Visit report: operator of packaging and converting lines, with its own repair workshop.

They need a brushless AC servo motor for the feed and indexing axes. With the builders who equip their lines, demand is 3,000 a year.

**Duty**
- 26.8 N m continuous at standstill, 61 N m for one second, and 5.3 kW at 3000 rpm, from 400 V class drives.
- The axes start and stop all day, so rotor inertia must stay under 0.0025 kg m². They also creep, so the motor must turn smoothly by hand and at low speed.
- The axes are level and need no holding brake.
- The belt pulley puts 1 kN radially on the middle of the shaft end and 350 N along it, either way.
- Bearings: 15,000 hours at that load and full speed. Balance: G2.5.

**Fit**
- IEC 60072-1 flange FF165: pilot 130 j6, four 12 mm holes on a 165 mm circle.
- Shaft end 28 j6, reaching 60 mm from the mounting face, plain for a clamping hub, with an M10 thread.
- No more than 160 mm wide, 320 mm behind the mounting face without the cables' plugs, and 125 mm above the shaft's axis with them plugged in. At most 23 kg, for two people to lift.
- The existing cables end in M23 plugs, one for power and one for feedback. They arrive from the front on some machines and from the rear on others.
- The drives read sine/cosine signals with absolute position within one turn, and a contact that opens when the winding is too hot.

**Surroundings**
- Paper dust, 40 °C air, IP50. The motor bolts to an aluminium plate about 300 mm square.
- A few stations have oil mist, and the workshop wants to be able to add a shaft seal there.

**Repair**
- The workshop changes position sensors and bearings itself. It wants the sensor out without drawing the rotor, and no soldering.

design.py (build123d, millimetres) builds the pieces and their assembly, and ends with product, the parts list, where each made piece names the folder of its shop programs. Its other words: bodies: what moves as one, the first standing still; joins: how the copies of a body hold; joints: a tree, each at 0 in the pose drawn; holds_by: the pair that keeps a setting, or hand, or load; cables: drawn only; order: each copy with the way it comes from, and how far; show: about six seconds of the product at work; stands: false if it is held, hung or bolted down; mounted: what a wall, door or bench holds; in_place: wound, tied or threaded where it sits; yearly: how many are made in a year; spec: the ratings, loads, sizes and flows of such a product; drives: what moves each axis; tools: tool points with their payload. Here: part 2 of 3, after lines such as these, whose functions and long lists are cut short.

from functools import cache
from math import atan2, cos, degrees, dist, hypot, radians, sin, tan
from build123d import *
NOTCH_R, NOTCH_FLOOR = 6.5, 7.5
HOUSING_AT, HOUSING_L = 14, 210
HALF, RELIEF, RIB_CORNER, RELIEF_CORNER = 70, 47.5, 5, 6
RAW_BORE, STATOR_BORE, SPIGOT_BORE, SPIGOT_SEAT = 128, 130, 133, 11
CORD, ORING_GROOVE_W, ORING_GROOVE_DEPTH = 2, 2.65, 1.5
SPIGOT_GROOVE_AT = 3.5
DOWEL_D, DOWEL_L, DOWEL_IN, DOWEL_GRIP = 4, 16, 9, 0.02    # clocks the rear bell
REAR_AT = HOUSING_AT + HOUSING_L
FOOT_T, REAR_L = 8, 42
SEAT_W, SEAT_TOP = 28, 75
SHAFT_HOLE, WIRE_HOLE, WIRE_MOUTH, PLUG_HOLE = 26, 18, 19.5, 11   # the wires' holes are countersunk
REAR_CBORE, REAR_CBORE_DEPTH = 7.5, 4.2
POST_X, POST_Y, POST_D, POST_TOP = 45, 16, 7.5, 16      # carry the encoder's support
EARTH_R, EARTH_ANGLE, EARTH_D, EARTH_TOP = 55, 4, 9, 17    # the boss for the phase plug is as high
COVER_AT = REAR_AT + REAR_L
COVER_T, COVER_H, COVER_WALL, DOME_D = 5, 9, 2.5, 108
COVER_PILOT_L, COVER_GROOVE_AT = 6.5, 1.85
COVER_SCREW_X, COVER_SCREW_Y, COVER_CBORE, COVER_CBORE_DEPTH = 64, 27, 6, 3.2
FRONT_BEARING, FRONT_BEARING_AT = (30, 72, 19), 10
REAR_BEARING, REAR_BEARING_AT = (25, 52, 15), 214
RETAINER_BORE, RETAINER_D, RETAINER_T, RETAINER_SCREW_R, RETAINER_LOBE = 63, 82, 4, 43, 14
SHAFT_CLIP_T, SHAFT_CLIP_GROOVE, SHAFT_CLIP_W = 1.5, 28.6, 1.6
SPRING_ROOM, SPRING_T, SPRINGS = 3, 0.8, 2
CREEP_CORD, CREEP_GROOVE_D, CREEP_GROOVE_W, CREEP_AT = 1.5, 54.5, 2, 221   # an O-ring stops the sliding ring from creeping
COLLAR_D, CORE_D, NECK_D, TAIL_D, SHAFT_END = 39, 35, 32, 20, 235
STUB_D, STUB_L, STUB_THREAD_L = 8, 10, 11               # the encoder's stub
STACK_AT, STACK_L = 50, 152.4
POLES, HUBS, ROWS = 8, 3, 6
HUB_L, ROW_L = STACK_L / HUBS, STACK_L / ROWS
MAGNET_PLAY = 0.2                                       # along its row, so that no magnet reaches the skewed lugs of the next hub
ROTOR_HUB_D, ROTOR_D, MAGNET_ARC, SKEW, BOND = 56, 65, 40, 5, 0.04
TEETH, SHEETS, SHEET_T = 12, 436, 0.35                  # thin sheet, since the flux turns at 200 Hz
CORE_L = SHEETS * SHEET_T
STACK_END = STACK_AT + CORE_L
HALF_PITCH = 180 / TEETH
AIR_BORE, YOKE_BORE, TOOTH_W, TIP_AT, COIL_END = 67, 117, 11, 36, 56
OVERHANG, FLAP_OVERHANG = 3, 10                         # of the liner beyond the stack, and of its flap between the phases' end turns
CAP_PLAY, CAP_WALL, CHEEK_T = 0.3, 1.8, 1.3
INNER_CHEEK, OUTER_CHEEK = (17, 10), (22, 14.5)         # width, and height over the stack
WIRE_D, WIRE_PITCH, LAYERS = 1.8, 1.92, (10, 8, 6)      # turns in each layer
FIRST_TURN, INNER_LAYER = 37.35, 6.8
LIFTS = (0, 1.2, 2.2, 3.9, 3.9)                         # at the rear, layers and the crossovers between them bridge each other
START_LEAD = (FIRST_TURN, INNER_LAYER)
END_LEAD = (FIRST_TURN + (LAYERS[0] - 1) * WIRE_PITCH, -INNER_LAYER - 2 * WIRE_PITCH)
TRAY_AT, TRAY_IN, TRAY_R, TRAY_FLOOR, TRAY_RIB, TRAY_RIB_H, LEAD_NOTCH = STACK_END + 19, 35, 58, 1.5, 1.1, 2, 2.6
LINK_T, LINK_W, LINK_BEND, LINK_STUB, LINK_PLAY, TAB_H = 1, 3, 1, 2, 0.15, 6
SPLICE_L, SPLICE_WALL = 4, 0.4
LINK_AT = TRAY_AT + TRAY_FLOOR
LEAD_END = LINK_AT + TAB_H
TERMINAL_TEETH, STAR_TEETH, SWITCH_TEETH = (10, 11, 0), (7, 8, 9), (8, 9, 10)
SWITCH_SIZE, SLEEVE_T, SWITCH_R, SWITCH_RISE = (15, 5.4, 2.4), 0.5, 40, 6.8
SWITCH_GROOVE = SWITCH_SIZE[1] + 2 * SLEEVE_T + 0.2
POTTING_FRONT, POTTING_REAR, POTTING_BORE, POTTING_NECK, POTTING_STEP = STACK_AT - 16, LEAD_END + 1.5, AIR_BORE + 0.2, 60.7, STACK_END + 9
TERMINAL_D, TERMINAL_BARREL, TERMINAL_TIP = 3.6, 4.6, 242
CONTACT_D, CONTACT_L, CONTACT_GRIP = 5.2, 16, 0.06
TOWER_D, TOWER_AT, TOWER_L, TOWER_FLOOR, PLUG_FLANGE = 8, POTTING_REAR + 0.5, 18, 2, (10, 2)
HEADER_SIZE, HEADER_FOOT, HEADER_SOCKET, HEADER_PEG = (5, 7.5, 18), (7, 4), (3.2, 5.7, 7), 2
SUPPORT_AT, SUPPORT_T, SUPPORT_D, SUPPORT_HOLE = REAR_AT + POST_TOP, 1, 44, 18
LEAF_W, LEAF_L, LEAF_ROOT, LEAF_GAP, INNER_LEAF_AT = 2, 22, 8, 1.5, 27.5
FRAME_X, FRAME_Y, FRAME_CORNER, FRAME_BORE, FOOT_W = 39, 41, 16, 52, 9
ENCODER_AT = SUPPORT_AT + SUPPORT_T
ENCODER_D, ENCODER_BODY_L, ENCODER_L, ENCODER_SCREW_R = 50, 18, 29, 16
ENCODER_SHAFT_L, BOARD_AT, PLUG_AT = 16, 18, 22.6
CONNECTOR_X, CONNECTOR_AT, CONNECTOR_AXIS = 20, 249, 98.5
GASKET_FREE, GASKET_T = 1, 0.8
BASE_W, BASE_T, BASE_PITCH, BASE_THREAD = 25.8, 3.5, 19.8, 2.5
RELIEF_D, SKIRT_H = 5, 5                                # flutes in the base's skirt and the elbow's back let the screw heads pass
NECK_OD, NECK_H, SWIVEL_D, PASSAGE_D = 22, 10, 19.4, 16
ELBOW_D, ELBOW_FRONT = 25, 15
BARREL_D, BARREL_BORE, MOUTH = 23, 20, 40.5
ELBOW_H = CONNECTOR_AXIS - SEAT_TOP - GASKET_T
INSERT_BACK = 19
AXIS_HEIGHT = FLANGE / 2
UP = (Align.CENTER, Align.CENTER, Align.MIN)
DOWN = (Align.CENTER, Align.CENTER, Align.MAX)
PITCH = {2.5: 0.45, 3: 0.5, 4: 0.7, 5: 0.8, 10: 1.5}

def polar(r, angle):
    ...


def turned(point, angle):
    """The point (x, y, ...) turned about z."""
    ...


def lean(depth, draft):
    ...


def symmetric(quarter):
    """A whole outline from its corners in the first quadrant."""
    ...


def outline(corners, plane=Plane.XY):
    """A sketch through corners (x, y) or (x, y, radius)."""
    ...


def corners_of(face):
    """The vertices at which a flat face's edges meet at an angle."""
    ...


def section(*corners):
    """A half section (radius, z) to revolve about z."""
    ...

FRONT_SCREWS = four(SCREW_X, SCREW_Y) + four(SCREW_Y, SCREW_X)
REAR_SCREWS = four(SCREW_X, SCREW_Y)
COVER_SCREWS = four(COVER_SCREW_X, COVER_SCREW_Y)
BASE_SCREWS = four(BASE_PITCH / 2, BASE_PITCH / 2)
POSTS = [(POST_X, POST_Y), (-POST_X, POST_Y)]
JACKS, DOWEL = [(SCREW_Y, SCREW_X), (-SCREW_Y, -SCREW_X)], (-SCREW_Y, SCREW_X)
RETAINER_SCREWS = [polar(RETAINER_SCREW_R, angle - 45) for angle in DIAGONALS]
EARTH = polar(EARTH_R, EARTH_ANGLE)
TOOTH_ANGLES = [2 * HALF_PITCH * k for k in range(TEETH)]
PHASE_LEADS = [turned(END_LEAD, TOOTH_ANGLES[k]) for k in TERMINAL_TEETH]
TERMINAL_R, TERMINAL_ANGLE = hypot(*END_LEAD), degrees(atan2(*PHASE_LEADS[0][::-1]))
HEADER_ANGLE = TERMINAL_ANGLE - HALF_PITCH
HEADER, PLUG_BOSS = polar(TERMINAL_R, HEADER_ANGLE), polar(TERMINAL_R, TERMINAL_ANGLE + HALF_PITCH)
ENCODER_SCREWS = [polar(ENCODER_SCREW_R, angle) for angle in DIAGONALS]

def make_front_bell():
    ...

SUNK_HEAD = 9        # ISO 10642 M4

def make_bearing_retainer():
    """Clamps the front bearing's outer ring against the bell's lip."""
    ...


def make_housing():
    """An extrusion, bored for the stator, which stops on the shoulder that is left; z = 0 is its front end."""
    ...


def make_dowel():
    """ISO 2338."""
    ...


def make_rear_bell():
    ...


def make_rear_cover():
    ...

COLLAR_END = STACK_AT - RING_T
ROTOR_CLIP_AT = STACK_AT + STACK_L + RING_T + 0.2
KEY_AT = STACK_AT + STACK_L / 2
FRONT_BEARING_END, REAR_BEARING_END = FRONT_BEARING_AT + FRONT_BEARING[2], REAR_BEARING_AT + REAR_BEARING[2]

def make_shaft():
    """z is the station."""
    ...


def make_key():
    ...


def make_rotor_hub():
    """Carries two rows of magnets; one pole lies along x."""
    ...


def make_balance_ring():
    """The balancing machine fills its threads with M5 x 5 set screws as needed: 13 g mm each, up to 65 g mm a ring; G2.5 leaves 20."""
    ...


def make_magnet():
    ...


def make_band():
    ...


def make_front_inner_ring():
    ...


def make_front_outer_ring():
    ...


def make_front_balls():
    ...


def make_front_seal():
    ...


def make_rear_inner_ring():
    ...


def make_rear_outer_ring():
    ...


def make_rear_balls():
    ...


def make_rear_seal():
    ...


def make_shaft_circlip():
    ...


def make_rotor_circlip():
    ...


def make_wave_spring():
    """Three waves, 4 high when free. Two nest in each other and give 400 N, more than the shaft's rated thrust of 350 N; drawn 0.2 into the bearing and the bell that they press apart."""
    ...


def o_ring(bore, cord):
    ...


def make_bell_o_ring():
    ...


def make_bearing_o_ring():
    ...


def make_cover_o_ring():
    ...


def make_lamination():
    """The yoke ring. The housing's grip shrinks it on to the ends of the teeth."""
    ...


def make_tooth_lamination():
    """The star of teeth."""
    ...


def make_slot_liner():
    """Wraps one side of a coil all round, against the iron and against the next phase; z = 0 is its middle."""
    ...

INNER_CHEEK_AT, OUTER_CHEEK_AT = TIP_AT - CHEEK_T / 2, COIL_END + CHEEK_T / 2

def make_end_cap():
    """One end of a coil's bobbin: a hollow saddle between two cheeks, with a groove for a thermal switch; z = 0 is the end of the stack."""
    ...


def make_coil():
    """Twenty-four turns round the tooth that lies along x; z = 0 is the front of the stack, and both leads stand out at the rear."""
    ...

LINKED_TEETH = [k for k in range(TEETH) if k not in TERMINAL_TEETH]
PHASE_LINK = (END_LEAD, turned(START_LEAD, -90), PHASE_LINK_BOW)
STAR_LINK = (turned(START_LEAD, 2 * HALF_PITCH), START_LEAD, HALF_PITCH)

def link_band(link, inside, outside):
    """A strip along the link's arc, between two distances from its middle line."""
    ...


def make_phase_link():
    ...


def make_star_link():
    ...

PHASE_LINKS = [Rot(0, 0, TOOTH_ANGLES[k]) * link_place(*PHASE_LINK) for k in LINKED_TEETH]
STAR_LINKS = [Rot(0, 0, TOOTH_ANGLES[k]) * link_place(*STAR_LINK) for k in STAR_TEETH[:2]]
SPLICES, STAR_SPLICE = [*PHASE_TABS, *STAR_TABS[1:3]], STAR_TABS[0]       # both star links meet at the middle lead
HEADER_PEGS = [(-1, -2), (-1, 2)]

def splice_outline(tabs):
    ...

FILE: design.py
def splice(tabs):
    """A sleeve that slips over a stripped lead and the one or two tabs beside it; drawn as crimped."""
    sides = (-1, 1)[:tabs]
    with BuildPart() as sleeve:
        with BuildSketch():
            add(splice_outline(tabs))
            Circle(WIRE_D / 2, mode=Mode.SUBTRACT)
            with Locations(*[(side * (WIRE_D + LINK_T) / 2, 0) for side in sides]):
                Rectangle(LINK_T, LINK_W, mode=Mode.SUBTRACT)
            with Locations(*[(side * WIRE_D / 2, 0) for side in sides]):
                Rectangle(LINK_T, WIRE_D / 2, mode=Mode.SUBTRACT)
        extrude(amount=SPLICE_L)
    return sleeve.part


def make_splice():
    return splice(1)


def make_star_splice():
    return splice(2)


@cache
def make_link_tray():
    """Stands on the end caps' outer cheeks, with a tongue in each groove. Ribs place the links and part the phases; the leads pass in notches."""
    foot, near = TRAY_AT - STACK_END - OUTER_CHEEK[1], LINK_W / 2 + LINK_PLAY
    with BuildPart() as tray:
        revolve(section((TRAY_IN, 0), (TRAY_R, 0), (TRAY_R - 0.05, TRAY_FLOOR), (TRAY_IN + 0.05, TRAY_FLOOR)))
        for link, places in ((PHASE_LINK, PHASE_LINKS), (STAR_LINK, STAR_LINKS)):
            with BuildSketch(Plane.XY.offset(TRAY_FLOOR)):
                with Locations(*places):
                    add([link_band(link, near, near + TRAY_RIB), link_band(link, -near - TRAY_RIB, -near)])
            extrude(amount=TRAY_RIB_H, dir=(0, 0, 1), taper=2)
        for width, depth in ((2 * SWITCH_GROOVE, foot), (SWITCH_GROOVE, foot + 2.5)):
            with BuildSketch():
                with PolarLocations(OUTER_CHEEK_AT, TEETH):
                    Rectangle(CHEEK_T, width)
            extrude(amount=-depth, taper=1)
        with BuildSketch():
            for lead, way in ((START_LEAD, -1), (END_LEAD, 1)):
                with PolarLocations(hypot(*lead) + 2 * way, TEETH, degrees(atan2(lead[1], lead[0]))):
                    SlotCenterToCenter(4, LEAD_NOTCH)
            with Locations(Location(HEADER, HEADER_ANGLE)):
                with Locations(*HEADER_PEGS):
                    Circle(HEADER_PEG / 2 + 0.05)
        extrude(amount=TRAY_FLOOR, mode=Mode.SUBTRACT)
    return tray.part


SWITCHES = [Rot(0, 0, TOOTH_ANGLES[k]) * Pos(SWITCH_R, 0, STACK_END + SWITCH_RISE) for k in SWITCH_TEETH]
SLEEVE_END = COIL_END + CHEEK_T - SWITCH_R


def oval(wall, start, end):
    """The switch's section, grown by a wall, along x."""
    with BuildPart() as bar:
        with BuildSketch(Plane.YZ.offset(start)):
            SlotOverall(SWITCH_SIZE[1] + 2 * wall, SWITCH_SIZE[2] + 2 * wall)
        extrude(amount=end - start)
    return bar.part


def make_thermal_switch():
    """One lies under the rear end turns of a coil of each phase."""
    return oval(0, 0, SWITCH_SIZE[0])


def make_switch_sleeve():
    """Reinforced insulation between the winding and the feedback circuit. Its mouth lies outside the bobbin's cheek, in the resin."""
    with BuildPart() as sleeve:
        add(oval(SLEEVE_T, -SLEEVE_T, SLEEVE_END))
        add(oval(0.02, 0, SLEEVE_END), mode=Mode.SUBTRACT)
    return sleeve.part


def make_phase_terminal():
    """A pin contact, crimped on a coil's lead and potted; z = 0 is the tray's floor."""
    barrel, pin_r, neck, tip = TERMINAL_BARREL / 2, TERMINAL_D / 2, POTTING_REAR - LINK_AT, TERMINAL_TIP - LINK_AT
    with BuildPart() as terminal:
        revolve(section((WIRE_D / 2 + 0.5, 0), (barrel, 0), (barrel, neck), (pin_r, neck), (pin_r, tip, 1.2), (0, tip), (0, TAB_H + 0.5), (WIRE_D / 2, TAB_H + 0.5), (WIRE_D / 2, 0.5)))
    return terminal.part


def make_switch_header():
    """x points outward; the switches' leads are joined to it under its foot."""
    with BuildPart() as header:
        Box(*HEADER_SIZE, align=UP)
        with Locations((-HEADER_SIZE[0] / 2, 0)):
            Box(HEADER_FOOT[0], HEADER_SIZE[1], HEADER_FOOT[1], align=(Align.MIN, Align.CENTER, Align.MIN))
        with Locations(*HEADER_PEGS):
            Cylinder(HEADER_PEG / 2, TRAY_FLOOR, align=DOWN)
        with Locations((0, 0, HEADER_SIZE[2])):
            Box(*HEADER_SOCKET, align=DOWN, mode=Mode.SUBTRACT)
            with Locations((HEADER_SOCKET[0] / 2, 0)):
                Box(1, 1.6, HEADER_SOCKET[2], align=DOWN, mode=Mode.SUBTRACT)      # key
    return header.part


SWITCH_PLUG_AT, SWITCH_PLUG_L = LINK_AT + HEADER_SIZE[2] - HEADER_SOCKET[2], 13


def make_switch_plug():
    with BuildPart() as plug:
        Box(HEADER_SOCKET[0] + PLUG_GRIP, HEADER_SOCKET[1] + PLUG_GRIP, SWITCH_PLUG_L, align=UP)
        with Locations((HEADER_SOCKET[0] / 2, 0)):
            Box(0.9, 1.5, SWITCH_PLUG_L, align=UP)
    return plug.part


def make_phase_plug():
    """Three towers on an arc, which fits the terminals one way only. They reach through the bell's floor, and one screw holds the flange; z = 0 is their mouth."""
    width, thick = PLUG_FLANGE
    flange, r, bore = REAR_AT + EARTH_TOP - TOWER_AT, TOWER_D / 2, (CONTACT_D - CONTACT_GRIP) / 2
    with BuildPart() as plug:
        with BuildSketch(Plane.XY.offset(flange)):
            with BuildLine(mode=Mode.PRIVATE) as middle:
                CenterArc((0, 0), TERMINAL_R, TERMINAL_ANGLE, 4 * HALF_PITCH)
            SlotArc(middle.wire(), width)
            with Locations(PLUG_BOSS):
                Circle(3.8 / 2, mode=Mode.SUBTRACT)
        extrude(amount=thick, dir=(0, 0, 1))
        with BuildPart(mode=Mode.PRIVATE) as tower:
            revolve(section((0, 0), (r - 0.15, 0), (r, flange), (r + 0.1, flange + thick), (r, TOWER_L), (0, TOWER_L)))
        with BuildPart(mode=Mode.PRIVATE) as room:
            revolve(section((0, 0), (bore + 0.2, 0), (TERMINAL_D / 2 + 0.2, TOWER_FLOOR - 1), (TERMINAL_D / 2 + 0.2, TOWER_FLOOR), (bore, TOWER_FLOOR), (bore, TOWER_FLOOR + 5),
                            (bore + 0.1, TOWER_FLOOR + 5.5), (bore + 0.3, TOWER_L), (0, TOWER_L)))
        with Locations(*PHASE_LEADS):
            add(tower.part)
            add(room.part, mode=Mode.SUBTRACT)
    return plug.part


CONTACT_WIRE_L = 5


def make_phase_contact():
    """A socket contact; the lamellae that grip the pin are left out"""
    r, bore, deep = CONTACT_D / 2, TERMINAL_D / 2, TERMINAL_TIP - TOWER_AT - TOWER_FLOOR + 1
    with BuildPart() as contact:
        revolve(section((bore + 0.3, 0), (r - 0.3, 0), (r, 0.3), (r, CONTACT_L), (POWER_WIRE / 2 + 0.1, CONTACT_L), (POWER_WIRE / 2 + 0.1, CONTACT_L - CONTACT_WIRE_L),
                        (0, CONTACT_L - CONTACT_WIRE_L), (0, deep), (bore, deep), (bore, 0.3)))
    return contact.part


POWER_WIRE, POWER_BEND, SIGNAL_WIRE, SIGNAL_BEND, SWITCH_WIRE, SWITCH_BEND = 2.8, 9, 1, 4, 1.4, 4.2


def switch_routes():
    """Corners (x, y, station) of the four leads that put the three switches in series on the header."""
    low, high, out, ring = STACK_END + SWITCH_RISE, STACK_END + SWITCH_RISE + 9, 61.5, POTTING_NECK - 1.4
    leave = lambda k, side: [turned((x, side * 1.1, low), TOOTH_ANGLES[k]) for x in (SWITCH_R + SWITCH_SIZE[0], out)]
    routes = [[*leave(a, 1), (*polar(out + 1, TOOTH_ANGLES[a] + HALF_PITCH), low), *reversed(leave(b, -1))] for a, b in zip(SWITCH_TEETH, SWITCH_TEETH[1:])]
    for k, side in ((SWITCH_TEETH[0], -1), (SWITCH_TEETH[-1], 1)):
        first, last = TOOTH_ANGLES[k] - 4 * side, HEADER_ANGLE % 360 + 1.5 * side
        routes.append([*leave(k, side), *((*polar(ring, angle), high) for angle in (first, (first + last) / 2, last)), (*polar(ring, last), LINK_AT)])
    return routes


def potting(profile, lift):
    """The resin round one winding head; z = 0 is the end of the stack. What runs in between the turns and along the slots is left out"""
    with BuildPart() as pole:
        for start, end, layer, rise in ((TIP_AT, FIRST_TURN + 1.45 * WIRE_PITCH, 0, 0), (FIRST_TURN + 1.45 * WIRE_PITCH, COIL_END, 2, lift)):
            r = INNER_LAYER + (layer + 0.58) * WIRE_PITCH
            with BuildSketch(Plane.YZ.offset(start)):
                with Locations((0, OVERHANG + rise)):
                    Circle(r)
            extrude(amount=end - start)
        for x, (width, height) in ((INNER_CHEEK_AT, INNER_CHEEK), (OUTER_CHEEK_AT, OUTER_CHEEK)):
            with Locations((x, 0)):
                Box(CHEEK_T + 0.2, width, height, align=UP)
    with BuildPart() as resin:
        revolve(section(*profile))
        with BuildSketch():
            RegularPolygon(COIL_END, TEETH, major_radius=False, rotation=HALF_PITCH)
            RegularPolygon(TIP_AT, TEETH, major_radius=False, rotation=HALF_PITCH, mode=Mode.SUBTRACT)
        extrude(amount=FLAP_OVERHANG + 0.1, mode=Mode.SUBTRACT)
        with PolarLocations(0, TEETH):
            add(pole.part, mode=Mode.SUBTRACT)
    return resin.part


def make_front_potting():
    """Its mouth is a funnel for the rotor."""
    bore, outside, high = POTTING_BORE / 2, RAW_BORE / 2, STACK_AT - POTTING_FRONT
    return potting([(bore, 0), (outside, 0), (outside, high), (bore + 2, high), (bore, high - 4)], 0)


def make_rear_potting():
    """Covers links and splices by 1.5 mm or more, and holds the terminals and the header."""
    bore, outside, step, top = POTTING_BORE / 2, STATOR_BORE / 2, POTTING_STEP - STACK_END, POTTING_REAR - STACK_END
    down = Pos(0, 0, -STACK_END)
    with BuildPart() as resin:
        add(potting([(bore, 0), (outside, 0), (outside, step), (POTTING_NECK, step + 3.5), (POTTING_NECK, top - 1), (POTTING_NECK - 1, top), (bore, top)], LIFTS[-1]))
        with Locations(*[turned(lead, a) for a in TOOTH_ANGLES for lead in (START_LEAD, END_LEAD)]):
            Cylinder(WIRE_PITCH / 2, LEAD_END - STACK_END, align=UP, mode=Mode.SUBTRACT)
        with Locations(*[down * place for place in SWITCHES]):
            add(oval(SLEEVE_T + 0.05, 0, SLEEVE_END + 0.2), mode=Mode.SUBTRACT)
        with Locations((0, 0, TRAY_AT - STACK_END)):
            add(make_link_tray(), mode=Mode.SUBTRACT)
        with Locations((0, 0, LINK_AT - STACK_END)):
            for link, places in ((make_phase_link(), PHASE_LINKS), (make_star_link(), STAR_LINKS)):
                with Locations(*places):
                    add(link, mode=Mode.SUBTRACT)
            for tabs, places in ((1, SPLICES), (2, [STAR_SPLICE])):
                with Locations(*places):
                    add(Solid.extrude(splice_outline(tabs).face(), (0, 0, SPLICE_L)), mode=Mode.SUBTRACT)
            with Locations(*PHASE_LEADS):
                Cylinder(TERMINAL_BARREL / 2, top, align=UP, mode=Mode.SUBTRACT)
            with Locations(Location(HEADER, HEADER_ANGLE)):
                add(make_switch_header(), mode=Mode.SUBTRACT)
        for route in switch_routes():
            with BuildLine() as lead:
                FilletPolyline(*[(x, y, station - STACK_END) for x, y, station in route], radius=SWITCH_BEND)
            with BuildSketch(Plane(lead.line @ 0, z_dir=lead.line % 0)):
                Circle(SWITCH_WIRE / 2 + 0.1)
            sweep(path=lead.wire(), mode=Mode.SUBTRACT)
    return resin.solids().sort_by(SortBy.VOLUME)[-1]


LUG_T, LUG_BARREL = 0.8, (8, 15, 2.6)    # the barrel's ends and the height of its middle


def make_earth_lug():
    near, far, high = LUG_BARREL
    with BuildPart() as lug:
        with BuildSketch():
            Circle(4.2)
            Rectangle(near + 2, 4, align=(Align.MIN, Align.CENTER))
            Circle(4.3 / 2, mode=Mode.SUBTRACT)
        extrude(amount=LUG_T)
        with BuildSketch(Plane.YZ.offset(near)):
            with Locations((0, high)):
                Circle(high + 0.1)
        extrude(amount=far - near)
        with BuildSketch(Plane.YZ.offset(far)):
            with Locations((0, high)):
                Circle(1.9)
        extrude(amount=-3, mode=Mode.SUBTRACT)
    return lug.part


# ======================================================================== encoder

def make_torque_support():
    """A flat coupling: two leaves along x hang the encoder in a frame, and two along y hang the frame on the posts.
    The leaves take torque end-on (5,200 N m/rad, ringing at 1.4 kHz), and bend for heat, tolerance and run-out (10 N/mm along the shaft, 220 N/mm across it)."""
    half, inner, outer = LEAF_L / 2, INNER_LEAF_AT + LEAF_W / 2, FRAME_X + LEAF_GAP + LEAF_W
    with BuildPart() as support:
        with BuildSketch() as flat:
            # frame, with the roots of the outer leaves
            add(outline(symmetric([(FRAME_X, FRAME_Y - FRAME_CORNER), (FRAME_X - FRAME_CORNER, FRAME_Y)])))
            with Locations((0, -half - LEAF_ROOT / 2)):
                Rectangle(2 * outer, LEAF_ROOT)
            Circle(FRAME_BORE / 2, mode=Mode.SUBTRACT)
            with Locations((half, 0)):
                Rectangle(LEAF_L + LEAF_ROOT + LEAF_GAP, 2 * (inner + LEAF_GAP), align=(Align.MAX, Align.CENTER), mode=Mode.SUBTRACT)
            # the encoder's plate, with the roots of the inner leaves
            Circle(SUPPORT_D / 2)
            with Locations((-half - LEAF_ROOT / 2, 0)):
                Rectangle(LEAF_ROOT, 2 * inner)
            with GridLocations(0, 2 * INNER_LEAF_AT, 1, 2):
                Rectangle(LEAF_L, LEAF_W)
            with GridLocations(2 * outer - LEAF_W, 0, 2, 1):
                Rectangle(LEAF_W, LEAF_L)
            with Locations(*POSTS):
                Rectangle(FOOT_W, 2 * (POST_Y - half))
            fillet(corners_of(flat.face()), 0.6)
            Circle(SUPPORT_HOLE / 2, mode=Mode.SUBTRACT)
            with Locations(*ENCODER_SCREWS):
                Circle(3.4 / 2, mode=Mode.SUBTRACT)
            with Locations(*POSTS):
                Circle(3.8 / 2, mode=Mode.SUBTRACT)      # the feet settle where the encoder's shaft puts them
        extrude(amount=SUPPORT_T)
    return support.part


ENCODER_THREAD_L = 7
SOCKET = (9, 14, 5.4)       # the keyed socket on the encoder's board, opening toward -x


def make_encoder_body():
    r = ENCODER_D / 2
    with BuildPart() as body:
        revolve(section((6.05, 0), (r - 1, 0), (r, 1), (r, ENCODER_BODY_L), (r - 3, ENCODER_BODY_L), (r - 3, 11), (6.05, 11)))
        with Locations(*ENCODER_SCREWS):
            Cylinder(3 / 2, ENCODER_THREAD_L, align=UP, mode=Mode.SUBTRACT)
    return body.part


def make_encoder_shaft():
    """Stub, hollow shaft and code disc."""
    seat, stub = SHAFT_END - ENCODER_AT, STUB_D / 2 - 0.01
    with BuildPart() as shaft:
        revolve(section((2.2, seat - STUB_L), (stub - 0.5, seat - STUB_L), (stub, seat - STUB_L + 0.5), (stub, seat), (7.5, seat), (7.5, -0.1), (6, -0.1), (6, 11.1), (9, 11.1), (9, 13),
                        (19, 13), (19, 14), (6, 14), (6, ENCODER_SHAFT_L), (2.2, ENCODER_SHAFT_L)))
    return shaft.part


def make_encoder_board():
    r, top = ENCODER_D / 2 - 1.5, BOARD_AT + 1.6
    with BuildPart() as board:
        revolve(section((5.5, BOARD_AT), (r, BOARD_AT), (r, top), (5.5, top)))
        # optical sensor over the disc, controller and line driver
        with Locations((0, 15, BOARD_AT)):
            Box(8, 7, 3, align=DOWN)
        with Locations((14, 0, top)):
            Box(9, 9, 1.5, align=UP)
        with Locations((0, -14, top), (0, 14, top)):
            Box(6, 5, 1.5, align=UP)
        with Locations((SOCKET[0] / 2 - r + 1.5, 0, top)):
            Box(*SOCKET, align=UP)
        with Locations((-r + 1.5, 0, PLUG_AT)):
            Box(12, SOCKET[1] - 2, 3.4, mode=Mode.SUBTRACT)
            with Locations((0, 0, 1.7)):
                Box(12, 2, 1, mode=Mode.SUBTRACT)
    return board.part


def make_encoder_cap():
    r = ENCODER_D / 2
    with BuildPart() as cap:
        revolve(section((r - 1.4, ENCODER_BODY_L), (r, ENCODER_BODY_L), (r, ENCODER_L, 2), (4.5, ENCODER_L), (4.5, ENCODER_L - 1.4), (r - 1.4, ENCODER_L - 1.4)))
        with Locations((-r, 0, PLUG_AT)):
            Box(8, SOCKET[1], 5.4, mode=Mode.SUBTRACT)
    return cap.part


PLUG_L, PLUG_END, PLUG_GRIP = 12, -28, 0.04


def make_encoder_plug():
    with BuildPart() as plug:
        Box(PLUG_L, SOCKET[1] - 2 + PLUG_GRIP, 3.4 + PLUG_GRIP, align=(Align.MIN, Align.CENTER, Align.CENTER))
        with Locations((0, 0, 1.7)):
            Box(PLUG_L, 1.9, 0.9, align=(Align.MIN, Align.CENTER, Align.CENTER))
    return plug.part


# ======================================================================== connectors: z is up from the base, the mouth looks toward -y

FACING = Plane.XZ.shift_origin((0, 0, ELBOW_H))      # z runs from the swivel's axis out through the mouth
SWIVEL_SEAL_AT, SWIVEL_CORD = 6.5, 1
BARREL_BEAD, INSERT_BEAD = (BARREL_BORE / 2 + 0.5, ELBOW_FRONT - 2.5), (BARREL_BORE / 2, INSERT_BACK + 1.5)


def bead(r, z):
    """A ridge that latches a part in its bore, and the groove that takes it."""
    return section((r - 0.2, z), (r + 0.4, z), (r + 0.4, z + 1), (r - 0.2, z + 1))


def base_sketch(bore):
    with BuildSketch() as base:
        RectangleRounded(BASE_W, BASE_W, 3)
        Circle(bore / 2, mode=Mode.SUBTRACT)
        with Locations(*BASE_SCREWS):
            Circle(BASE_THREAD / 2 + 0.1, mode=Mode.SUBTRACT)
    return base.sketch


def make_connector_gasket():
    """Drawn at its free thickness, into the seat and the flange that squeeze it by a fifth."""
    with BuildPart() as gasket:
        extrude(base_sketch(WIRE_HOLE), amount=GASKET_FREE)
    return gasket.part


def make_connector_base():
    a, b = SWIVEL_D / 2 + 0.03, NECK_OD / 2
    with BuildPart() as base:
        extrude(base_sketch(2 * a), amount=BASE_T)
        revolve(section((a, BASE_T), (BASE_W / 2 - 0.1, BASE_T), (b, BASE_T + SKIRT_H), (b, NECK_H), (a + 0.5, NECK_H), (a, NECK_H - 0.5)))
        with Locations(*[(x, y, BASE_T) for x, y in BASE_SCREWS]):
            Cylinder(RELIEF_D / 2, SKIRT_H, align=UP, mode=Mode.SUBTRACT)
        revolve(section((a, 0), (a + 0.6, 0), (a + 0.6, 2), (a, 2)), mode=Mode.SUBTRACT)
    return base.part


def mitre(r, foot, front, corner):
    """An upright and a level cylinder that meet at 45 degrees, the outer corner rounded."""
    seam = Plane((0, 0, ELBOW_H), z_dir=(0, 1, -1))
    with BuildPart() as level:
        with Locations(FACING.offset(-r - 1)):
            Cylinder(r, r + 1 + front, align=UP)
        split(bisect_by=seam, keep=Keep.BOTTOM)
    with BuildPart() as knee:
        with Locations((0, 0, foot)):
            Cylinder(r, ELBOW_H + r + 1 - foot, align=UP)
        split(bisect_by=seam, keep=Keep.TOP)
        add(level.part)
        extrude(outline([(-front, 0), (r + 0.1, 0), (r + 0.1, ELBOW_H + r + 0.1, corner), (-front, ELBOW_H + r + 0.1)], Plane.YZ), amount=r + 1, both=True, mode=Mode.INTERSECT)
    return knee.part


def make_connector_elbow():
    """The backshell; a bead at its foot snaps behind a step in the base."""
    r, a, seal = ELBOW_D / 2, SWIVEL_D / 2, SWIVEL_SEAL_AT
    with BuildPart() as elbow:
        add(mitre(r, NECK_H + 0.05, ELBOW_FRONT, 5))
        revolve(section((0, 0.3), (a - 0.1, 0.3), (a + 0.4, 1.5), (a + 0.4, 1.95), (a, 1.95), (a, seal - 0.7), (a - 0.75, seal - 0.7), (a - 0.75, seal + 0.7), (a, seal + 0.7),
                        (a, NECK_H + 1), (0, NECK_H + 1)))
        with Locations(*BASE_SCREWS[:2]):
            Cylinder(RELIEF_D / 2, ELBOW_H + r + 1, align=UP, mode=Mode.SUBTRACT)
        Cylinder(PASSAGE_D / 2, ELBOW_H, align=UP, mode=Mode.SUBTRACT)
        add(mitre(BARREL_BORE / 2 + 0.5, NECK_H + 2.5, ELBOW_FRONT + 1, 3), mode=Mode.SUBTRACT)
        revolve(FACING * bead(*BARREL_BEAD), Axis(FACING.origin, FACING.z_dir), mode=Mode.SUBTRACT)
    return elbow.part


def make_swivel_seal():
    return o_ring(SWIVEL_D - 1.5, SWIVEL_CORD)


def make_connector_barrel():
    """M23 x 1, with the lengthwise slots of the quarter-turn lock; z runs out through the mouth."""
    a, b, seat = BARREL_BORE / 2, BARREL_D / 2, ELBOW_FRONT
    with BuildPart() as barrel:
        revolve(section((a - 0.5, seat - 3), (a + 0.5, seat - 3), (a + 0.5, seat), (ELBOW_D / 2, seat), (ELBOW_D / 2, seat + 3, 0.6), (b - 0.4, seat + 3), (b - 0.4, seat + 5), (b + 0.3, seat + 5),
                        (b + 0.3, MOUTH - 8), (b - 0.3, MOUTH - 7), (b, MOUTH - 6), (b, MOUTH - 0.5), (b - 0.5, MOUTH), (a, MOUTH), (a, INSERT_BACK), (a - 0.5, INSERT_BACK)))
        revolve(bead(*BARREL_BEAD))
        revolve(bead(*INSERT_BEAD), mode=Mode.SUBTRACT)
        with Locations((0, 0, seat + 7)):
            with PolarLocations(b + 0.6, 8, 22.5):
                Box(2, 3, MOUTH - seat - 14, align=UP, mode=Mode.SUBTRACT)
    return barrel.part


POWER_PINS = [polar(5, a) for a in (45, 135, 225, 315)]                                    # U, V, W and earth
IDLE_PINS = [(0, 0), *(polar(7.2, a) for a in (0, 90, 180, 270))]
SIGNAL_PINS = [*(polar(6.4, 90 - 360 / 11 * (k + 0.5)) for k in range(11)), *(polar(3.2, 90 - 72 * k) for k in range(5)), (0, 0)]
POWER_PIN_D, SIGNAL_PIN_D = 2, 1
INSERT_FACE, PIN_TIP, PIN_TAIL = MOUTH - 9, MOUTH - 2.5, 2.5


def make_power_insert():
    """Finger-proof: its pins lie in wells."""
    with BuildPart() as insert:
        revolve(section((0, INSERT_BACK), (BARREL_BORE / 2, INSERT_BACK), (BARREL_BORE / 2, MOUTH), (BARREL_D / 2 - 0.6, MOUTH), (BARREL_D / 2 - 0.6, MOUTH + 0.8, 0.4), (0, MOUTH + 0.8)))
        revolve(bead(*INSERT_BEAD))
        for pins, d in ((POWER_PINS, POWER_PIN_D), (IDLE_PINS, SIGNAL_PIN_D)):
            with Locations(*[(x, y, MOUTH + 0.8) for x, y in pins]):
                CounterBoreHole(d / 2, d / 2 + 0.7, MOUTH + 0.8 - INSERT_FACE)
    return insert.part


def make_signal_insert():
    with BuildPart() as insert:
        revolve(section((0, INSERT_BACK), (BARREL_BORE / 2, INSERT_BACK), (BARREL_BORE / 2, MOUTH - 1), (BARREL_BORE / 2 - 0.9, MOUTH - 1), (BARREL_BORE / 2 - 0.9, INSERT_FACE), (0, INSERT_FACE)))
        revolve(bead(*INSERT_BEAD))
        with Locations((0, BARREL_BORE / 2 - 1.3, INSERT_FACE)):
            Box(1.6, 1.6, MOUTH - 1 - INSERT_FACE, align=UP)      # key
        with Locations(*SIGNAL_PINS):
            Hole(SIGNAL_PIN_D / 2)
    return insert.part


def pin(d, barrel_d):
    """A crimp contact: pushed in from behind until its barb latches in front of the insert."""
    tail = INSERT_BACK - PIN_TAIL
    with BuildPart() as contact:
        revolve(section((0, tail), (barrel_d / 2, tail), (barrel_d / 2, INSERT_BACK), (d / 2, INSERT_BACK), (d / 2, INSERT_FACE), (d / 2 + 0.3, INSERT_FACE),
                        (d / 2, INSERT_FACE + 1), (d / 2, PIN_TIP - d / 2), (d / 4, PIN_TIP), (0, PIN_TIP)))
    return contact.part


def make_power_pin():
    return pin(POWER_PIN_D, 4)


def make_signal_pin():
    return pin(SIGNAL_PIN_D, 1.7)


# ======================================================================== screws and nameplate

def cap_screw(d, length):
    """ISO 4762."""
    head, key = {2.5: (4.5, 2), 3: (5.5, 2.5), 4: (7, 3), 5: (8.5, 4)}[d]
    with BuildPart() as screw:
        revolve(section((0, -length), (0.38 * d, -length), (d / 2, 0.12 * d - length), (d / 2, 0), (head / 2, 0), (head / 2, 0.9 * d), (head / 2 - 0.08 * d, d), (0, d)))
        with BuildSketch(Plane.XY.offset(d)):
            RegularPolygon(key / 2, 6, major_radius=False)
        extrude(amount=-0.55 * d, mode=Mode.SUBTRACT)
    return screw.part


def washer(bore, outside, thickness):
    with BuildPart() as ring:
        Cylinder(outside / 2, thickness, align=UP)
        Hole(bore / 2)
    return ring.part


def make_front_screw():
    return cap_screw(5, 16)


def make_rear_screw():
    return cap_screw(4, 12)


def make_cover_screw():
    return cap_screw(3, 8)


def make_retainer_screw():
    """ISO 10642 M4 x 12."""
    with BuildPart() as screw:
        revolve(section((0, -12), (1.6, -12), (2, -11.6), (2, 2 - SUNK_HEAD / 2), (SUNK_HEAD / 2, 0), (0, 0)))
        with BuildSketch():
            RegularPolygon(2.5 / 2, 6, major_radius=False)
        extrude(amount=-1.8, mode=Mode.SUBTRACT)
    return screw.part


def make_connector_screw():
    """ISO 7380 M2.5 x 10."""
    r, head = BASE_THREAD / 2, 1.4
    with BuildPart() as screw:
        revolve(section((0, -10), (r - 0.3, -10), (r, -9.7), (r, 0), (2.35, 0), (2.35, 0.2), (1.9, head - 0.2, 1.2), (0.95, head), (0, head)))
        with BuildSketch(Plane.XY.offset(head)):
            RegularPolygon(1.5 / 2, 6, major_radius=False)
        extrude(amount=-1, mode=Mode.SUBTRACT)
    return screw.part


def make_post_screw():
    return cap_screw(3, 8)


def make_support_screw():
    return cap_screw(3, 6)


def make_encoder_screw():
    return cap_screw(4, 40)


def make_earth_screw():
    return cap_screw(4, 8)


def make_support_washer():
    """ISO 7089."""
    return washer(3.2, 7, 0.5)


def make_earth_washer():
    """DIN 137 spring washer, pressed flat."""
    return washer(4.3, 9, 0.5)


def make_nameplate():
    """On the far side."""
    with BuildPart() as plate:
        with BuildSketch():
            RectangleRounded(90, 27, 2)
        extrude(amount=0.2)
    return plate.part


def make_warning_label():
    """ISO 7010 W017, hot surface: a triangle of side 25, one on each side of the housing."""
    half, high = 12.5, lean(12.5, 60)
    with BuildPart() as label:
        extrude(outline([(-half, -high / 2, 1.5), (half, -high / 2, 1.5), (0, high / 2, 1.5)]), amount=0.2, dir=(0, 0, 1))
    return label.part


# ======================================================================== assembly

MOTOR = Plane((0, 0, AXIS_HEIGHT), x_dir=(-1, 0, 0), z_dir=(0, 1, 0)).location
FLIP = Rot(180, 0, 0)
BASES = [Location((x, CONNECTOR_AT, AXIS_HEIGHT + SEAT_TOP + GASKET_T)) for x in (-CONNECTOR_X, CONNECTOR_X)]     # power, feedback
MOUTHS = [base * FACING.location for base in BASES]
LUG_ANGLE = 90


def at(station, spot=(0, 0), angle=0):
    return MOTOR * Location((*spot, station), (0, 0, angle))


if __name__ == "__main__":
    lamination, tooth_lamination, coil, liner, end_cap = make_lamination(), make_tooth_lamination(), make_coil(), make_slot_liner(), make_end_cap()
    phase_link, star_link, link_splice, terminal, contact = make_phase_link(), make_star_link(), make_splice(), make_phase_terminal(), make_phase_contact()
    switch, switch_sleeve, key, wave_spring = make_thermal_switch(), make_switch_sleeve(), make_key(), make_wave_spring()
    hub, magnet, balance_ring = make_rotor_hub(), make_magnet(), make_balance_ring()
    front_seal, rear_seal, bell_o_ring = make_front_seal(), make_rear_seal(), make_bell_o_ring()
    gasket, base, elbow, barrel, swivel_seal = make_connector_gasket(), make_connector_base(), make_connector_elbow(), make_connector_barrel(), make_swivel_seal()
    power_pin, signal_pin, warning_label = make_power_pin(), make_signal_pin(), make_warning_label()
    front_screw, rear_screw, cover_screw, connector_screw = make_front_screw(), make_rear_screw(), make_cover_screw(), make_connector_screw()
    support_screw, support_washer, post_screw, retainer_screw = make_support_screw(), make_support_washer(), make_post_screw(), make_retainer_screw()
    groove_middle = SPIGOT_GROOVE_AT + ORING_GROOVE_W / 2
    clamped = [*(at(SUPPORT_AT + SUPPORT_T, spot) for spot in POSTS), at(REAR_AT + EARTH_TOP + PLUG_FLANGE[1], PLUG_BOSS)]
    assembly = Compound(children=[
        at(0) * make_front_bell(),  # Front bell-1
        at(HOUSING_AT) * make_housing(),  # Housing-1
        at(REAR_AT) * make_rear_bell(),  # Rear bell-1
        at(COVER_AT) * make_rear_cover(),  # Rear cover-1
        *[at(station) * bell_o_ring for station in (HOUSING_AT + groove_middle, REAR_AT - groove_middle)],  # Bell O-ring

        at(COVER_AT - COVER_GROOVE_AT - ORING_GROOVE_W / 2) * make_cover_o_ring(),  # Cover O-ring-1
        *[at(NOTCH_FLOOR, spot) * FLIP * front_screw for spot in FRONT_SCREWS],  # Front screw
        *[at(REAR_AT + FOOT_T - REAR_CBORE_DEPTH, spot) * rear_screw for spot in REAR_SCREWS],  # Rear screw
        *[at(COVER_AT + COVER_T - COVER_CBORE_DEPTH, spot) * cover_screw for spot in COVER_SCREWS],  # Cover screw
        at(HOUSING_AT + HOUSING_L / 2, (HALF, 0)) * Rot(0, 90, 0) * make_nameplate(),  # Nameplate-1
        *[at(HOUSING_AT + HOUSING_L / 2 + 70, (side * HALF, 0)) * Rot(0, side * 90, 0) * warning_label for side in (1, -1)],  # Warning label
        at(REAR_AT - DOWEL_IN, DOWEL) * make_dowel(),  # Dowel-1

        *[at(STACK_AT + k * SHEET_T) * lamination for k in range(SHEETS)],  # Lamination
        *[at(STACK_AT + k * SHEET_T) * tooth_lamination for k in range(SHEETS)],  # Tooth lamination
        *[at(STACK_AT + CORE_L / 2, angle=a) * side * liner for a in TOOTH_ANGLES for side in (Location(), FLIP)],  # Slot liner
        *[place * end_cap for a in TOOTH_ANGLES for place in (at(STACK_AT, angle=a) * FLIP, at(STACK_END, angle=a))],  # End cap
        *[at(STACK_AT, angle=a) * coil for a in TOOTH_ANGLES],  # Coil
        *[MOTOR * place * switch for place in SWITCHES],  # Thermal switch
        *[MOTOR * place * switch_sleeve for place in SWITCHES],  # Switch sleeve
        at(TRAY_AT) * make_link_tray(),  # Link tray-1
        *[at(LINK_AT) * place * phase_link for place in PHASE_LINKS],  # Phase link
        *[at(LINK_AT) * place * star_link for place in STAR_LINKS],  # Star link
        *[at(LINK_AT) * place * link_splice for place in SPLICES],  # Splice
        at(LINK_AT) * STAR_SPLICE * make_star_splice(),  # Star splice-1
        *[at(LINK_AT, spot) * terminal for spot in PHASE_LEADS],  # Phase terminal
        at(LINK_AT, HEADER, HEADER_ANGLE) * make_switch_header(),  # Switch header-1
        at(STACK_AT) * FLIP * make_front_potting(),  # Front potting-1
        at(STACK_END) * make_rear_potting(),  # Rear potting-1
        at(TOWER_AT) * make_phase_plug(),  # Phase plug-1
        *[at(TOWER_AT + TOWER_FLOOR, spot) * contact for spot in PHASE_LEADS],  # Phase contact
        at(SWITCH_PLUG_AT, HEADER, HEADER_ANGLE) * make_switch_plug(),  # Switch plug-1
        at(REAR_AT + EARTH_TOP, EARTH, LUG_ANGLE) * make_earth_lug(),  # Earth lug-1
        at(REAR_AT + EARTH_TOP + LUG_T, EARTH) * make_earth_washer(),  # Earth washer-1
        at(REAR_AT + EARTH_TOP + LUG_T + 0.5, EARTH) * make_earth_screw(),  # Earth screw-1

        at(0) * make_shaft(),  # Shaft-1
        *[at(KEY_AT, angle=a) * key for a in (0, 180)],  # Key
        *[at(station, angle=90) * balance_ring for station in (COLLAR_END, STACK_AT + STACK_L)],  # Balance ring
        *[place * hub for place in (at(STACK_AT, angle=-SKEW), at(STACK_AT + HUB_L, angle=90), at(STACK_AT + STACK_L, angle=SKEW) * FLIP)],  # Rotor hub
        *[at(STACK_AT + row * ROW_L + MAGNET_PLAY / 2, angle=360 / POLES * pole + SKEW * (row // 2 - 1)) * magnet for row in range(ROWS) for pole in range(POLES)],  # Magnet
        at(ROTOR_CLIP_AT) * make_rotor_circlip(),  # Rotor circlip-1
        at(STACK_AT) * make_band(),  # Rotor band-1

        at(FRONT_BEARING_AT) * make_front_inner_ring(),  # Front inner ring-1
        at(FRONT_BEARING_AT) * make_front_outer_ring(),  # Front outer ring-1
        at(FRONT_BEARING_AT) * make_front_balls(),  # Front balls-1
        at(FRONT_BEARING_AT) * front_seal,  # Front seal-1
        at(FRONT_BEARING_END) * FLIP * front_seal,  # Front seal-2
        at(FRONT_BEARING_END) * make_bearing_retainer(),  # Bearing retainer-1
        *[at(FRONT_BEARING_END + RETAINER_T, spot) * retainer_screw for spot in RETAINER_SCREWS],  # Retainer screw
        at(FRONT_BEARING_AT - SHAFT_CLIP_T, angle=-125) * make_shaft_circlip(),  # Shaft circlip-1
        at(REAR_BEARING_AT) * make_rear_inner_ring(),  # Rear inner ring-1
        at(REAR_BEARING_AT) * make_rear_outer_ring(),  # Rear outer ring-1
        at(REAR_BEARING_AT) * make_rear_balls(),  # Rear balls-1
        at(REAR_BEARING_AT) * rear_seal,  # Rear seal-1
        at(REAR_BEARING_END) * FLIP * rear_seal,  # Rear seal-2
        *[at(REAR_BEARING_END + k * SPRING_T) * wave_spring for k in range(SPRINGS)],  # Wave spring
        at(CREEP_AT) * make_bearing_o_ring(),  # Bearing O-ring-1

        at(ENCODER_AT) * make_encoder_body(),  # Encoder body-1
        at(ENCODER_AT) * make_encoder_shaft(),  # Encoder shaft-1
        at(ENCODER_AT) * make_encoder_board(),  # Encoder board-1
        at(ENCODER_AT) * make_encoder_cap(),  # Encoder cap-1
        at(ENCODER_AT + PLUG_AT, (PLUG_END, 0)) * make_encoder_plug(),  # Encoder plug-1
        at(ENCODER_AT + ENCODER_SHAFT_L) * make_encoder_screw(),  # Encoder screw-1
        at(SUPPORT_AT) * make_torque_support(),  # Torque support-1
        *[at(SUPPORT_AT, spot) * FLIP * support_screw for spot in ENCODER_SCREWS],  # Support screw
        *[place * support_washer for place in clamped],  # Support washer
        *[place * Pos(0, 0, 0.5) * post_screw for place in clamped],  # Post screw

        *[place * Pos(0, 0, -(GASKET_T + GASKET_FREE) / 2) * gasket for place in BASES],  # Connector gasket
        *[place * Pos(x, y, BASE_T) * connector_screw for place in BASES for x, y in BASE_SCREWS],  # Connector screw
        BASES[0] * base,  # Power base-1
        BASES[0] * elbow,  # Power elbow-1
        BASES[0] * Pos(0, 0, SWIVEL_SEAL_AT) * swivel_seal,  # Power seal-1
        MOUTHS[0] * barrel,  # Power barrel-1
        MOUTHS[0] * make_power_insert(),  # Power insert-1
        *[MOUTHS[0] * Pos(x, y) * power_pin for x, y in POWER_PINS],  # Power pin
        *[MOUTHS[0] * Pos(x, y) * signal_pin for x, y in IDLE_PINS],  # Idle pin
        BASES[1] * base,  # Feedback base-1
        BASES[1] * elbow,  # Feedback elbow-1
        BASES[1] * Pos(0, 0, SWIVEL_SEAL_AT) * swivel_seal,  # Feedback seal-1
        MOUTHS[1] * barrel,  # Feedback barrel-1
        MOUTHS[1] * make_signal_insert(),  # Feedback insert-1
        *[MOUTHS[1] * Pos(x, y) * signal_pin for x, y in SIGNAL_PINS],  # Signal pin
    ])


# ======================================================================== wiring

def world(x, y, station):
    return (MOTOR * Pos(x, y, station)).position


def wire(d, finish, corners, radius, swivel=None):
    """A wire along corners, bent to the radius at each; from its last bend on it turns with the swivel."""
    ways = [(b - a).normalized() for a, b in zip(corners, corners[1:])]
    points = [(corners[0], ways[0])]
    for corner, before, after in zip(corners[1:], ways, ways[1:]):
        reach = radius * tan(radians(before.get_angle(after)) / 2)
        points += [(corner - before * reach, before), (corner + after * reach, after)]
    points.append((corners[-1], ways[-1]))
    body = lambda k: swivel if swivel and k >= len(points) - 3 else "frame"
    return {"d": d, "finish": finish, "through": [[body(k), [round(v, 2) for v in p], [round(v, 3) for v in way]] for k, (p, way) in enumerate(points)]}


def into_elbow(side, spot, below):
    """The corners of a wire from below the connector's seat, up through its neck, to the tail of the pin at spot."""
    x, y = spot
    tail = (MOUTHS[side] * Pos(x, y, INSERT_BACK - PIN_TAIL)).position
    bend = Vector(tail.X, CONNECTOR_AT + 0.8 * y, tail.Z)
    return [Vector(bend.X, bend.Y, AXIS_HEIGHT + below), bend, tail]


CONTACT_END = TOWER_AT + TOWER_FLOOR + CONTACT_L - CONTACT_WIRE_L
U, V, W = PHASE_LEADS
LUG_WAY = polar(1, LUG_ANGLE)
lug_line = lambda reach: (EARTH[0] + reach * LUG_WAY[0], EARTH[1] + reach * LUG_WAY[1], REAR_AT + EARTH_TOP + LUG_BARREL[2])
# Each harness lies in a bow round the encoder, so that it has slack for its elbow's half turn.
power_routes = [
    ("brown plastic", [(*U, CONTACT_END), (*U, 259), (38, -20, 254), (38, 22, 250)], 3, 26),
    ("black plastic", [(*V, CONTACT_END), (*V, 260), (46, -10, 263), (42, 24, 263)], 0, 26),
    ("grey plastic", [(*W, CONTACT_END), (*W, 259), (50, 28, 257)], 1, 33),
    ("#7fb52a plastic", [lug_line(LUG_BARREL[1] - 3), lug_line(22), (42, 38, 246)], 2, 36),
]
signal_colours = ["blue", "red", "green", "grey", "black", "pink", "brown", "white"]       # common, 9 V, data, cosine and sine
signal_pins = [12, 11, 6, 5, 4, 3, 2, 1]
plug_at = ENCODER_AT + PLUG_AT
signal_routes = [(f"{colour} plastic", [(PLUG_END, 1.3 * (3.5 - k), plug_at), (-35 - 1.3 * k, 1.3 * (3.5 - k), plug_at), (-35 - 1.3 * k, 30 + 1.5 * k, 256)], number, 30 + 1.5 * k)
                 for k, (colour, number) in enumerate(zip(signal_colours, signal_pins))]
for number, side in ((13, 1), (14, -1)):
    spot, r = turned((TERMINAL_R, 1.5 * side), HEADER_ANGLE), 53 + side
    signal_routes.append(("yellow plastic", [(*spot, SWITCH_PLUG_AT + SWITCH_PLUG_L), (*spot, 253 + side), *((*polar(r, a), 251 + side) for a in (240, 205, 170, 145))], number, 27 + side))

# Motor rail: three phases from the drive, 400 V class, 14.8 A rms at stall (21 A in one phase at a standstill) and 60 A peak (42 A rms) for a second, on the 30 A power pins U, V and W;
#   2.5 mm2 PTFE wires to the 40 A contacts of the phase plug, which sits on the terminals of coils 11, 12 and 1.
#   Four coils in series make a phase (96 turns, 0.24 ohm), and the two star links close them.
# Earth: the third of the four power pins, 2.5 mm2 to the lug on the rear bell. The five small power pins are idle, since there is no brake.
# Encoder rail: 9 V, 80 mA from the drive on feedback pins 11 and 12; sine on 1 and 2, cosine on 3 and 4, serial data on 5 and 6; eight wires to the keyed plug.
# Thermal switches: one in each phase, normally closed and in series, through the switch header and its plug to feedback pins 13 and 14 and the drive's input.
#   Fuses, current limit, stop button and safe torque-off are the drive's.
cables = [
    *[wire(POWER_WIRE, finish, [*(world(*c) for c in corners), *into_elbow(0, POWER_PINS[k], below)], POWER_BEND, "power elbow") for finish, corners, k, below in power_routes],
    *[wire(SIGNAL_WIRE, finish, [*(world(*c) for c in corners), *into_elbow(1, SIGNAL_PINS[number - 1], below)], SIGNAL_BEND, "feedback elbow") for finish, corners, number, below in signal_routes],
    *[wire(SWITCH_WIRE, "yellow plastic", [world(*c) for c in corners], SWITCH_BEND) for corners in switch_routes()],
]


# ======================================================================== product

def copies(name, count, first=1):
    return [f"{name}-{k}" for k in range(first, first + count)]


def put(names, way, travel):
    return {"put": [names] if isinstance(names, str) else names, "from": way, "travel": travel}


def outward(angle):
    """The way from the axis toward that angle, in the product's frame."""
    return [-cos(radians(angle)), 0, sin(radians(angle))]


def wound_pole(k):
    """A bobbin of two caps and two liners is wound on a mandrel; the liners' flaps are folded over the coil, and it is pushed on to its tooth."""
    return [{"group": f"pole {k + 1}", "steps": [
                {"put": [end_caps[2 * k]]}, put(liners[2 * k:2 * k + 2], REAR, 15), put(end_caps[2 * k + 1], REAR, 15), {"put": [coils[k]], "in_place": "wound"}]},
            put(f"@pole {k + 1}", outward(TOOTH_ANGLES[k]), 28)]


def made(folder, material, finish, **more):
    return {"folder": folder, "material": material, "finish": finish, **more}


def bought(name, material, finish, grams, **more):
    return {"bought": name, "material": material, "finish": finish, "grams": grams, **more}


FRONT, REAR, TOP = [0, -1, 0], [0, 1, 0], [0, 0, 1]
# The bearings' seals run just clear of the inner rings, so that no rubbing lip heats the shaft and the encoder at speed.
FRONT_UNIT = "deep-groove ball bearing 6306-2RZ C3, 30 x 72 x 19, sealed, non-contact FKM seals, high-temperature polyurea grease"
REAR_UNIT = "deep-groove ball bearing 6205-2RZ C3, 25 x 52 x 15, sealed, non-contact FKM seals, high-temperature polyurea grease"
ENCODER = "single-turn absolute sine/cosine encoder, 1024 periods, 7 to 12 V 80 mA"
POWER = "M23 rotatable angled power receptacle, 9 pins, 630 V 30 A"
FEEDBACK = "M23 rotatable angled signal receptacle, 17 pins, 125 V 3 A"
RESIN = "heat-conducting epoxy potting resin, class 180, 20 kV/mm"
laminations, tooth_laminations, coils, magnets = copies("Lamination", SHEETS), copies("Tooth lamination", SHEETS), copies("Coil", TEETH), copies("Magnet", POLES * ROWS)
liners, end_caps, hubs = copies("Slot liner", 2 * TEETH), copies("End cap", 2 * TEETH), copies("Rotor hub", HUBS)
phase_links, star_links, terminals, contacts = copies("Phase link", len(PHASE_LINKS)), copies("Star link", len(STAR_LINKS)), copies("Phase terminal", 3), copies("Phase contact", 3)
splices = copies("Splice", len(SPLICES))
spliced = [*((link, coils[k - step]) for link, k in zip(phase_links, LINKED_TEETH) for step in (0, 3)), *zip(star_links, (coils[k] for k in STAR_TEETH[::2]))]
switches, switch_sleeves, pottings = copies("Thermal switch", 3), copies("Switch sleeve", 3), ["Front potting-1", "Rear potting-1"]
front_bearing = ["Front inner ring-1", "Front outer ring-1", "Front balls-1", "Front seal-1", "Front seal-2"]
rear_bearing = ["Rear inner ring-1", "Rear outer ring-1", "Rear balls-1", "Rear seal-1", "Rear seal-2"]
encoder = ["Encoder body-1", "Encoder shaft-1", "Encoder board-1", "Encoder cap-1"]
power_elbow = ["Power elbow-1", "Power seal-1", "Power barrel-1", "Power insert-1", *copies("Power pin", len(POWER_PINS)), *copies("Idle pin", len(IDLE_PINS))]
feedback_elbow = ["Feedback elbow-1", "Feedback seal-1", "Feedback barrel-1", "Feedback insert-1", *copies("Signal pin", len(SIGNAL_PINS))]

product = {
    "name": "AC servo motor, 165 mm frame, 26.8 N m",
    "yearly": 3000,
    "pieces": {
        "Front bell": made("front_bell", "aluminium A356", "aluminium"),
        "Housing": made("housing", "aluminium 6063-T6", "#2a2322 paint"),
        "Rear bell": made("rear_bell", "aluminium A356", "#2a2322 paint"),
        "Rear cover": made("rear_cover", "aluminium A380", "#2a2322 paint"),
        "Shaft": made("shaft", "steel C45", "steel"),
        "Rotor hub": made("rotor_hub", "structural steel S355", "steel"),
        "Balance ring": made("balance_ring", "stainless steel 303", "stainless steel"),
        "Lamination": made("lamination", "electrical steel M270-35A", "steel"),
        "Tooth lamination": made("tooth_lamination", "electrical steel M270-35A", "steel"),
        "End cap": made("end_cap", "PPS-GF40", "black plastic"),
        "Slot liner": made("slot_liner", "PPSU", "#e8dfc0 plastic", flexible=True),
        "Coil": made("coil", "copper", "copper", flexible=True),         # one 1.8 wire, grade 2 enamel of class 200, wound on its bobbin off the stator
        "Link tray": made("link_tray", "PPS-GF40", "black plastic"),
        "Phase link": made("phase_link", "copper", "copper"),
        "Star link": made("star_link", "copper", "copper"),
        "Phase plug": made("phase_plug", "PPS-GF40", "black plastic"),
        "Bearing retainer": made("bearing_retainer", "structural steel S355", "zinc steel"),
        "Torque support": made("torque_support", "stainless spring steel 301", "stainless steel"),

        "Magnet": bought("NdFeB arc magnet N45UH, R32.5 / R28 x 25.2, nickel plated, unmagnetised", "NdFeB", "nickel", 18),
        "Rotor band": bought("aramid banding tape in epoxy", "aramid", "#c9b45a plastic", 16),
        "Key": bought("parallel key DIN 6885 A 8 x 7 x 160", "steel C45", "steel", 70),
        "Front potting": bought(RESIN, "epoxy", "#3a2a22 plastic", 115),
        "Rear potting": bought(RESIN, "epoxy", "#3a2a22 plastic", 220),
        "Front inner ring": bought(FRONT_UNIT, "bearing steel 100Cr6", "steel", 97),
        "Front outer ring": bought(FRONT_UNIT, "bearing steel 100Cr6", "steel", 170),
        "Front balls": bought(FRONT_UNIT, "bearing steel 100Cr6", "steel", 70),
        "Front seal": bought(FRONT_UNIT, "rubber FKM", "black rubber", 5),
        "Rear inner ring": bought(REAR_UNIT, "bearing steel 100Cr6", "steel", 40),
        "Rear outer ring": bought(REAR_UNIT, "bearing steel 100Cr6", "steel", 63),
        "Rear balls": bought(REAR_UNIT, "bearing steel 100Cr6", "steel", 21),
        "Rear seal": bought(REAR_UNIT, "rubber FKM", "black rubber", 3),
        "Shaft circlip": bought("circlip DIN 471 30 x 1.5", "spring steel", "blackened steel", 3.3, flexible=True),
        "Rotor circlip": bought("circlip DIN 471 35 x 1.5", "spring steel", "blackened steel", 4, flexible=True),
        "Wave spring": bought("wave spring washer 51 x 44 x 0.8, free height 4", "spring steel", "blackened steel", 3.3, flexible=True),
        "Bell O-ring": {"bought": "ORING 130x2", "material": "rubber FKM", "finish": "black rubber"},
        "Bearing O-ring": {"bought": "ORING 51.5x1.5", "material": "rubber FKM", "finish": "black rubber"},
        "Cover O-ring": {"bought": "ORING 125x2", "material": "rubber FKM", "finish": "black rubber"},
        "Thermal switch": bought("bimetal thermal switch, normally closed, 155 C, 250 V 2.5 A, with double-insulated leads", "PPS-GF40", "white plastic", 1),
        "Switch sleeve": bought("two-layer polyimide and aramid cap for a thermal switch, reinforced insulation, 5 kV", "polyimide", "#c8862a plastic", 0.3),
        "Switch header": bought("keyed header, 2 poles, 250 V 5 A", "PPS-GF40", "white plastic", 1),
        "Switch plug": bought("keyed crimp plug, 2 poles, 250 V 5 A", "PPS-GF40", "white plastic", 0.5),
        "Splice": bought("parallel crimp splice for 4 to 6 mm2, bore 3.7, 4 long", "copper", "tin", 0.3),
        "Star splice": bought("parallel crimp splice for 6 to 10 mm2, bore 5, 4 long", "copper", "tin", 0.3),
        "Phase terminal": bought("crimp pin contact 3.6 mm for 2.5 mm2, 40 A, silver plated", "brass C360", "silver", 1.9),
        "Phase contact": bought("crimp socket contact 3.6 mm for 2.5 mm2, 40 A, silver plated, with a knurled seat", "brass C360", "silver", 1.8),
        "Earth lug": bought("ring terminal M4, 2.5 to 6 mm2", "copper", "tin", 1.5),
        "Nameplate": bought("self-adhesive polyester rating label 90 x 27", "PET", "light grey plastic", 0.7),
        "Warning label": bought("self-adhesive polyester hot-surface label ISO 7010 W017, side 25, for 150 C", "PET", "yellow plastic", 0.08),

        "Encoder body": bought(ENCODER, "aluminium", "aluminium", 130,
                               threads=[{"male": False, "d": 3, "pitch": PITCH[3], "from": [x, y, 0], "to": [x, y, ENCODER_THREAD_L]} for x, y in ENCODER_SCREWS]),
        "Encoder shaft": bought(ENCODER, "stainless steel 304", "stainless steel", 35),
        "Encoder board": bought(ENCODER, "FR4", "green plastic", 15),
        "Encoder cap": bought(ENCODER, "PPS-GF40", "#24384a plastic", 20),
        "Connector gasket": bought("flat gasket for an M23 flange 25.8 x 25.8 x 1", "rubber FKM", "black rubber", 0.7),
        "Encoder plug": bought("keyed crimp plug, 8 poles, 1 A", "PA6-GF30", "white plastic", 1),

        "Power base": bought(POWER, "zinc", "#221e1e paint", 17),
        "Power elbow": bought(POWER, "zinc", "#221e1e paint", 40),
        "Power seal": bought(POWER, "rubber FKM", "black rubber", 0.1),
        "Power barrel": bought(POWER, "brass C360", "nickel", 25),
        "Power insert": bought(POWER, "PBT-GF30 V0", "#a01e24 plastic", 8),
        "Power pin": bought(POWER, "brass C360", "gold", 0.7),
        "Idle pin": bought(POWER, "brass C360", "gold", 0.2),
        "Feedback base": bought(FEEDBACK, "zinc", "#221e1e paint", 17),
        "Feedback elbow": bought(FEEDBACK, "zinc", "#221e1e paint", 40),
        "Feedback seal": bought(FEEDBACK, "rubber FKM", "black rubber", 0.1),
        "Feedback barrel": bought(FEEDBACK, "brass C360", "nickel", 25),
        "Feedback insert": bought(FEEDBACK, "PBT-GF30 V0", "#eef0e2 plastic", 6),
        "Signal pin": bought(FEEDBACK, "brass C360", "gold", 0.2),

        # All screws but the earth screw come with a patch of thread lock.
        "Front screw": {"bought": "ISO4762 M5x16", "finish": "zinc steel"},
        "Rear screw": {"bought": "ISO4762 M4x12"},
        "Cover screw": {"bought": "ISO4762 M3x8"},
        "Retainer screw": {"bought": "ISO10642 M4x12"},
        "Connector screw": {"bought": "ISO7380 M2.5x10", "finish": "zinc steel"},
        "Post screw": {"bought": "ISO4762 M3x8"},
        "Support screw": {"bought": "ISO4762 M3x6"},
        "Encoder screw": {"bought": "ISO4762 M4x40"},
        "Earth screw": {"bought": "ISO4762 M4x8"},
        "Dowel": {"bought": "ISO2338 4x16"},
        "Support washer": {"bought": "ISO7089 M3"},
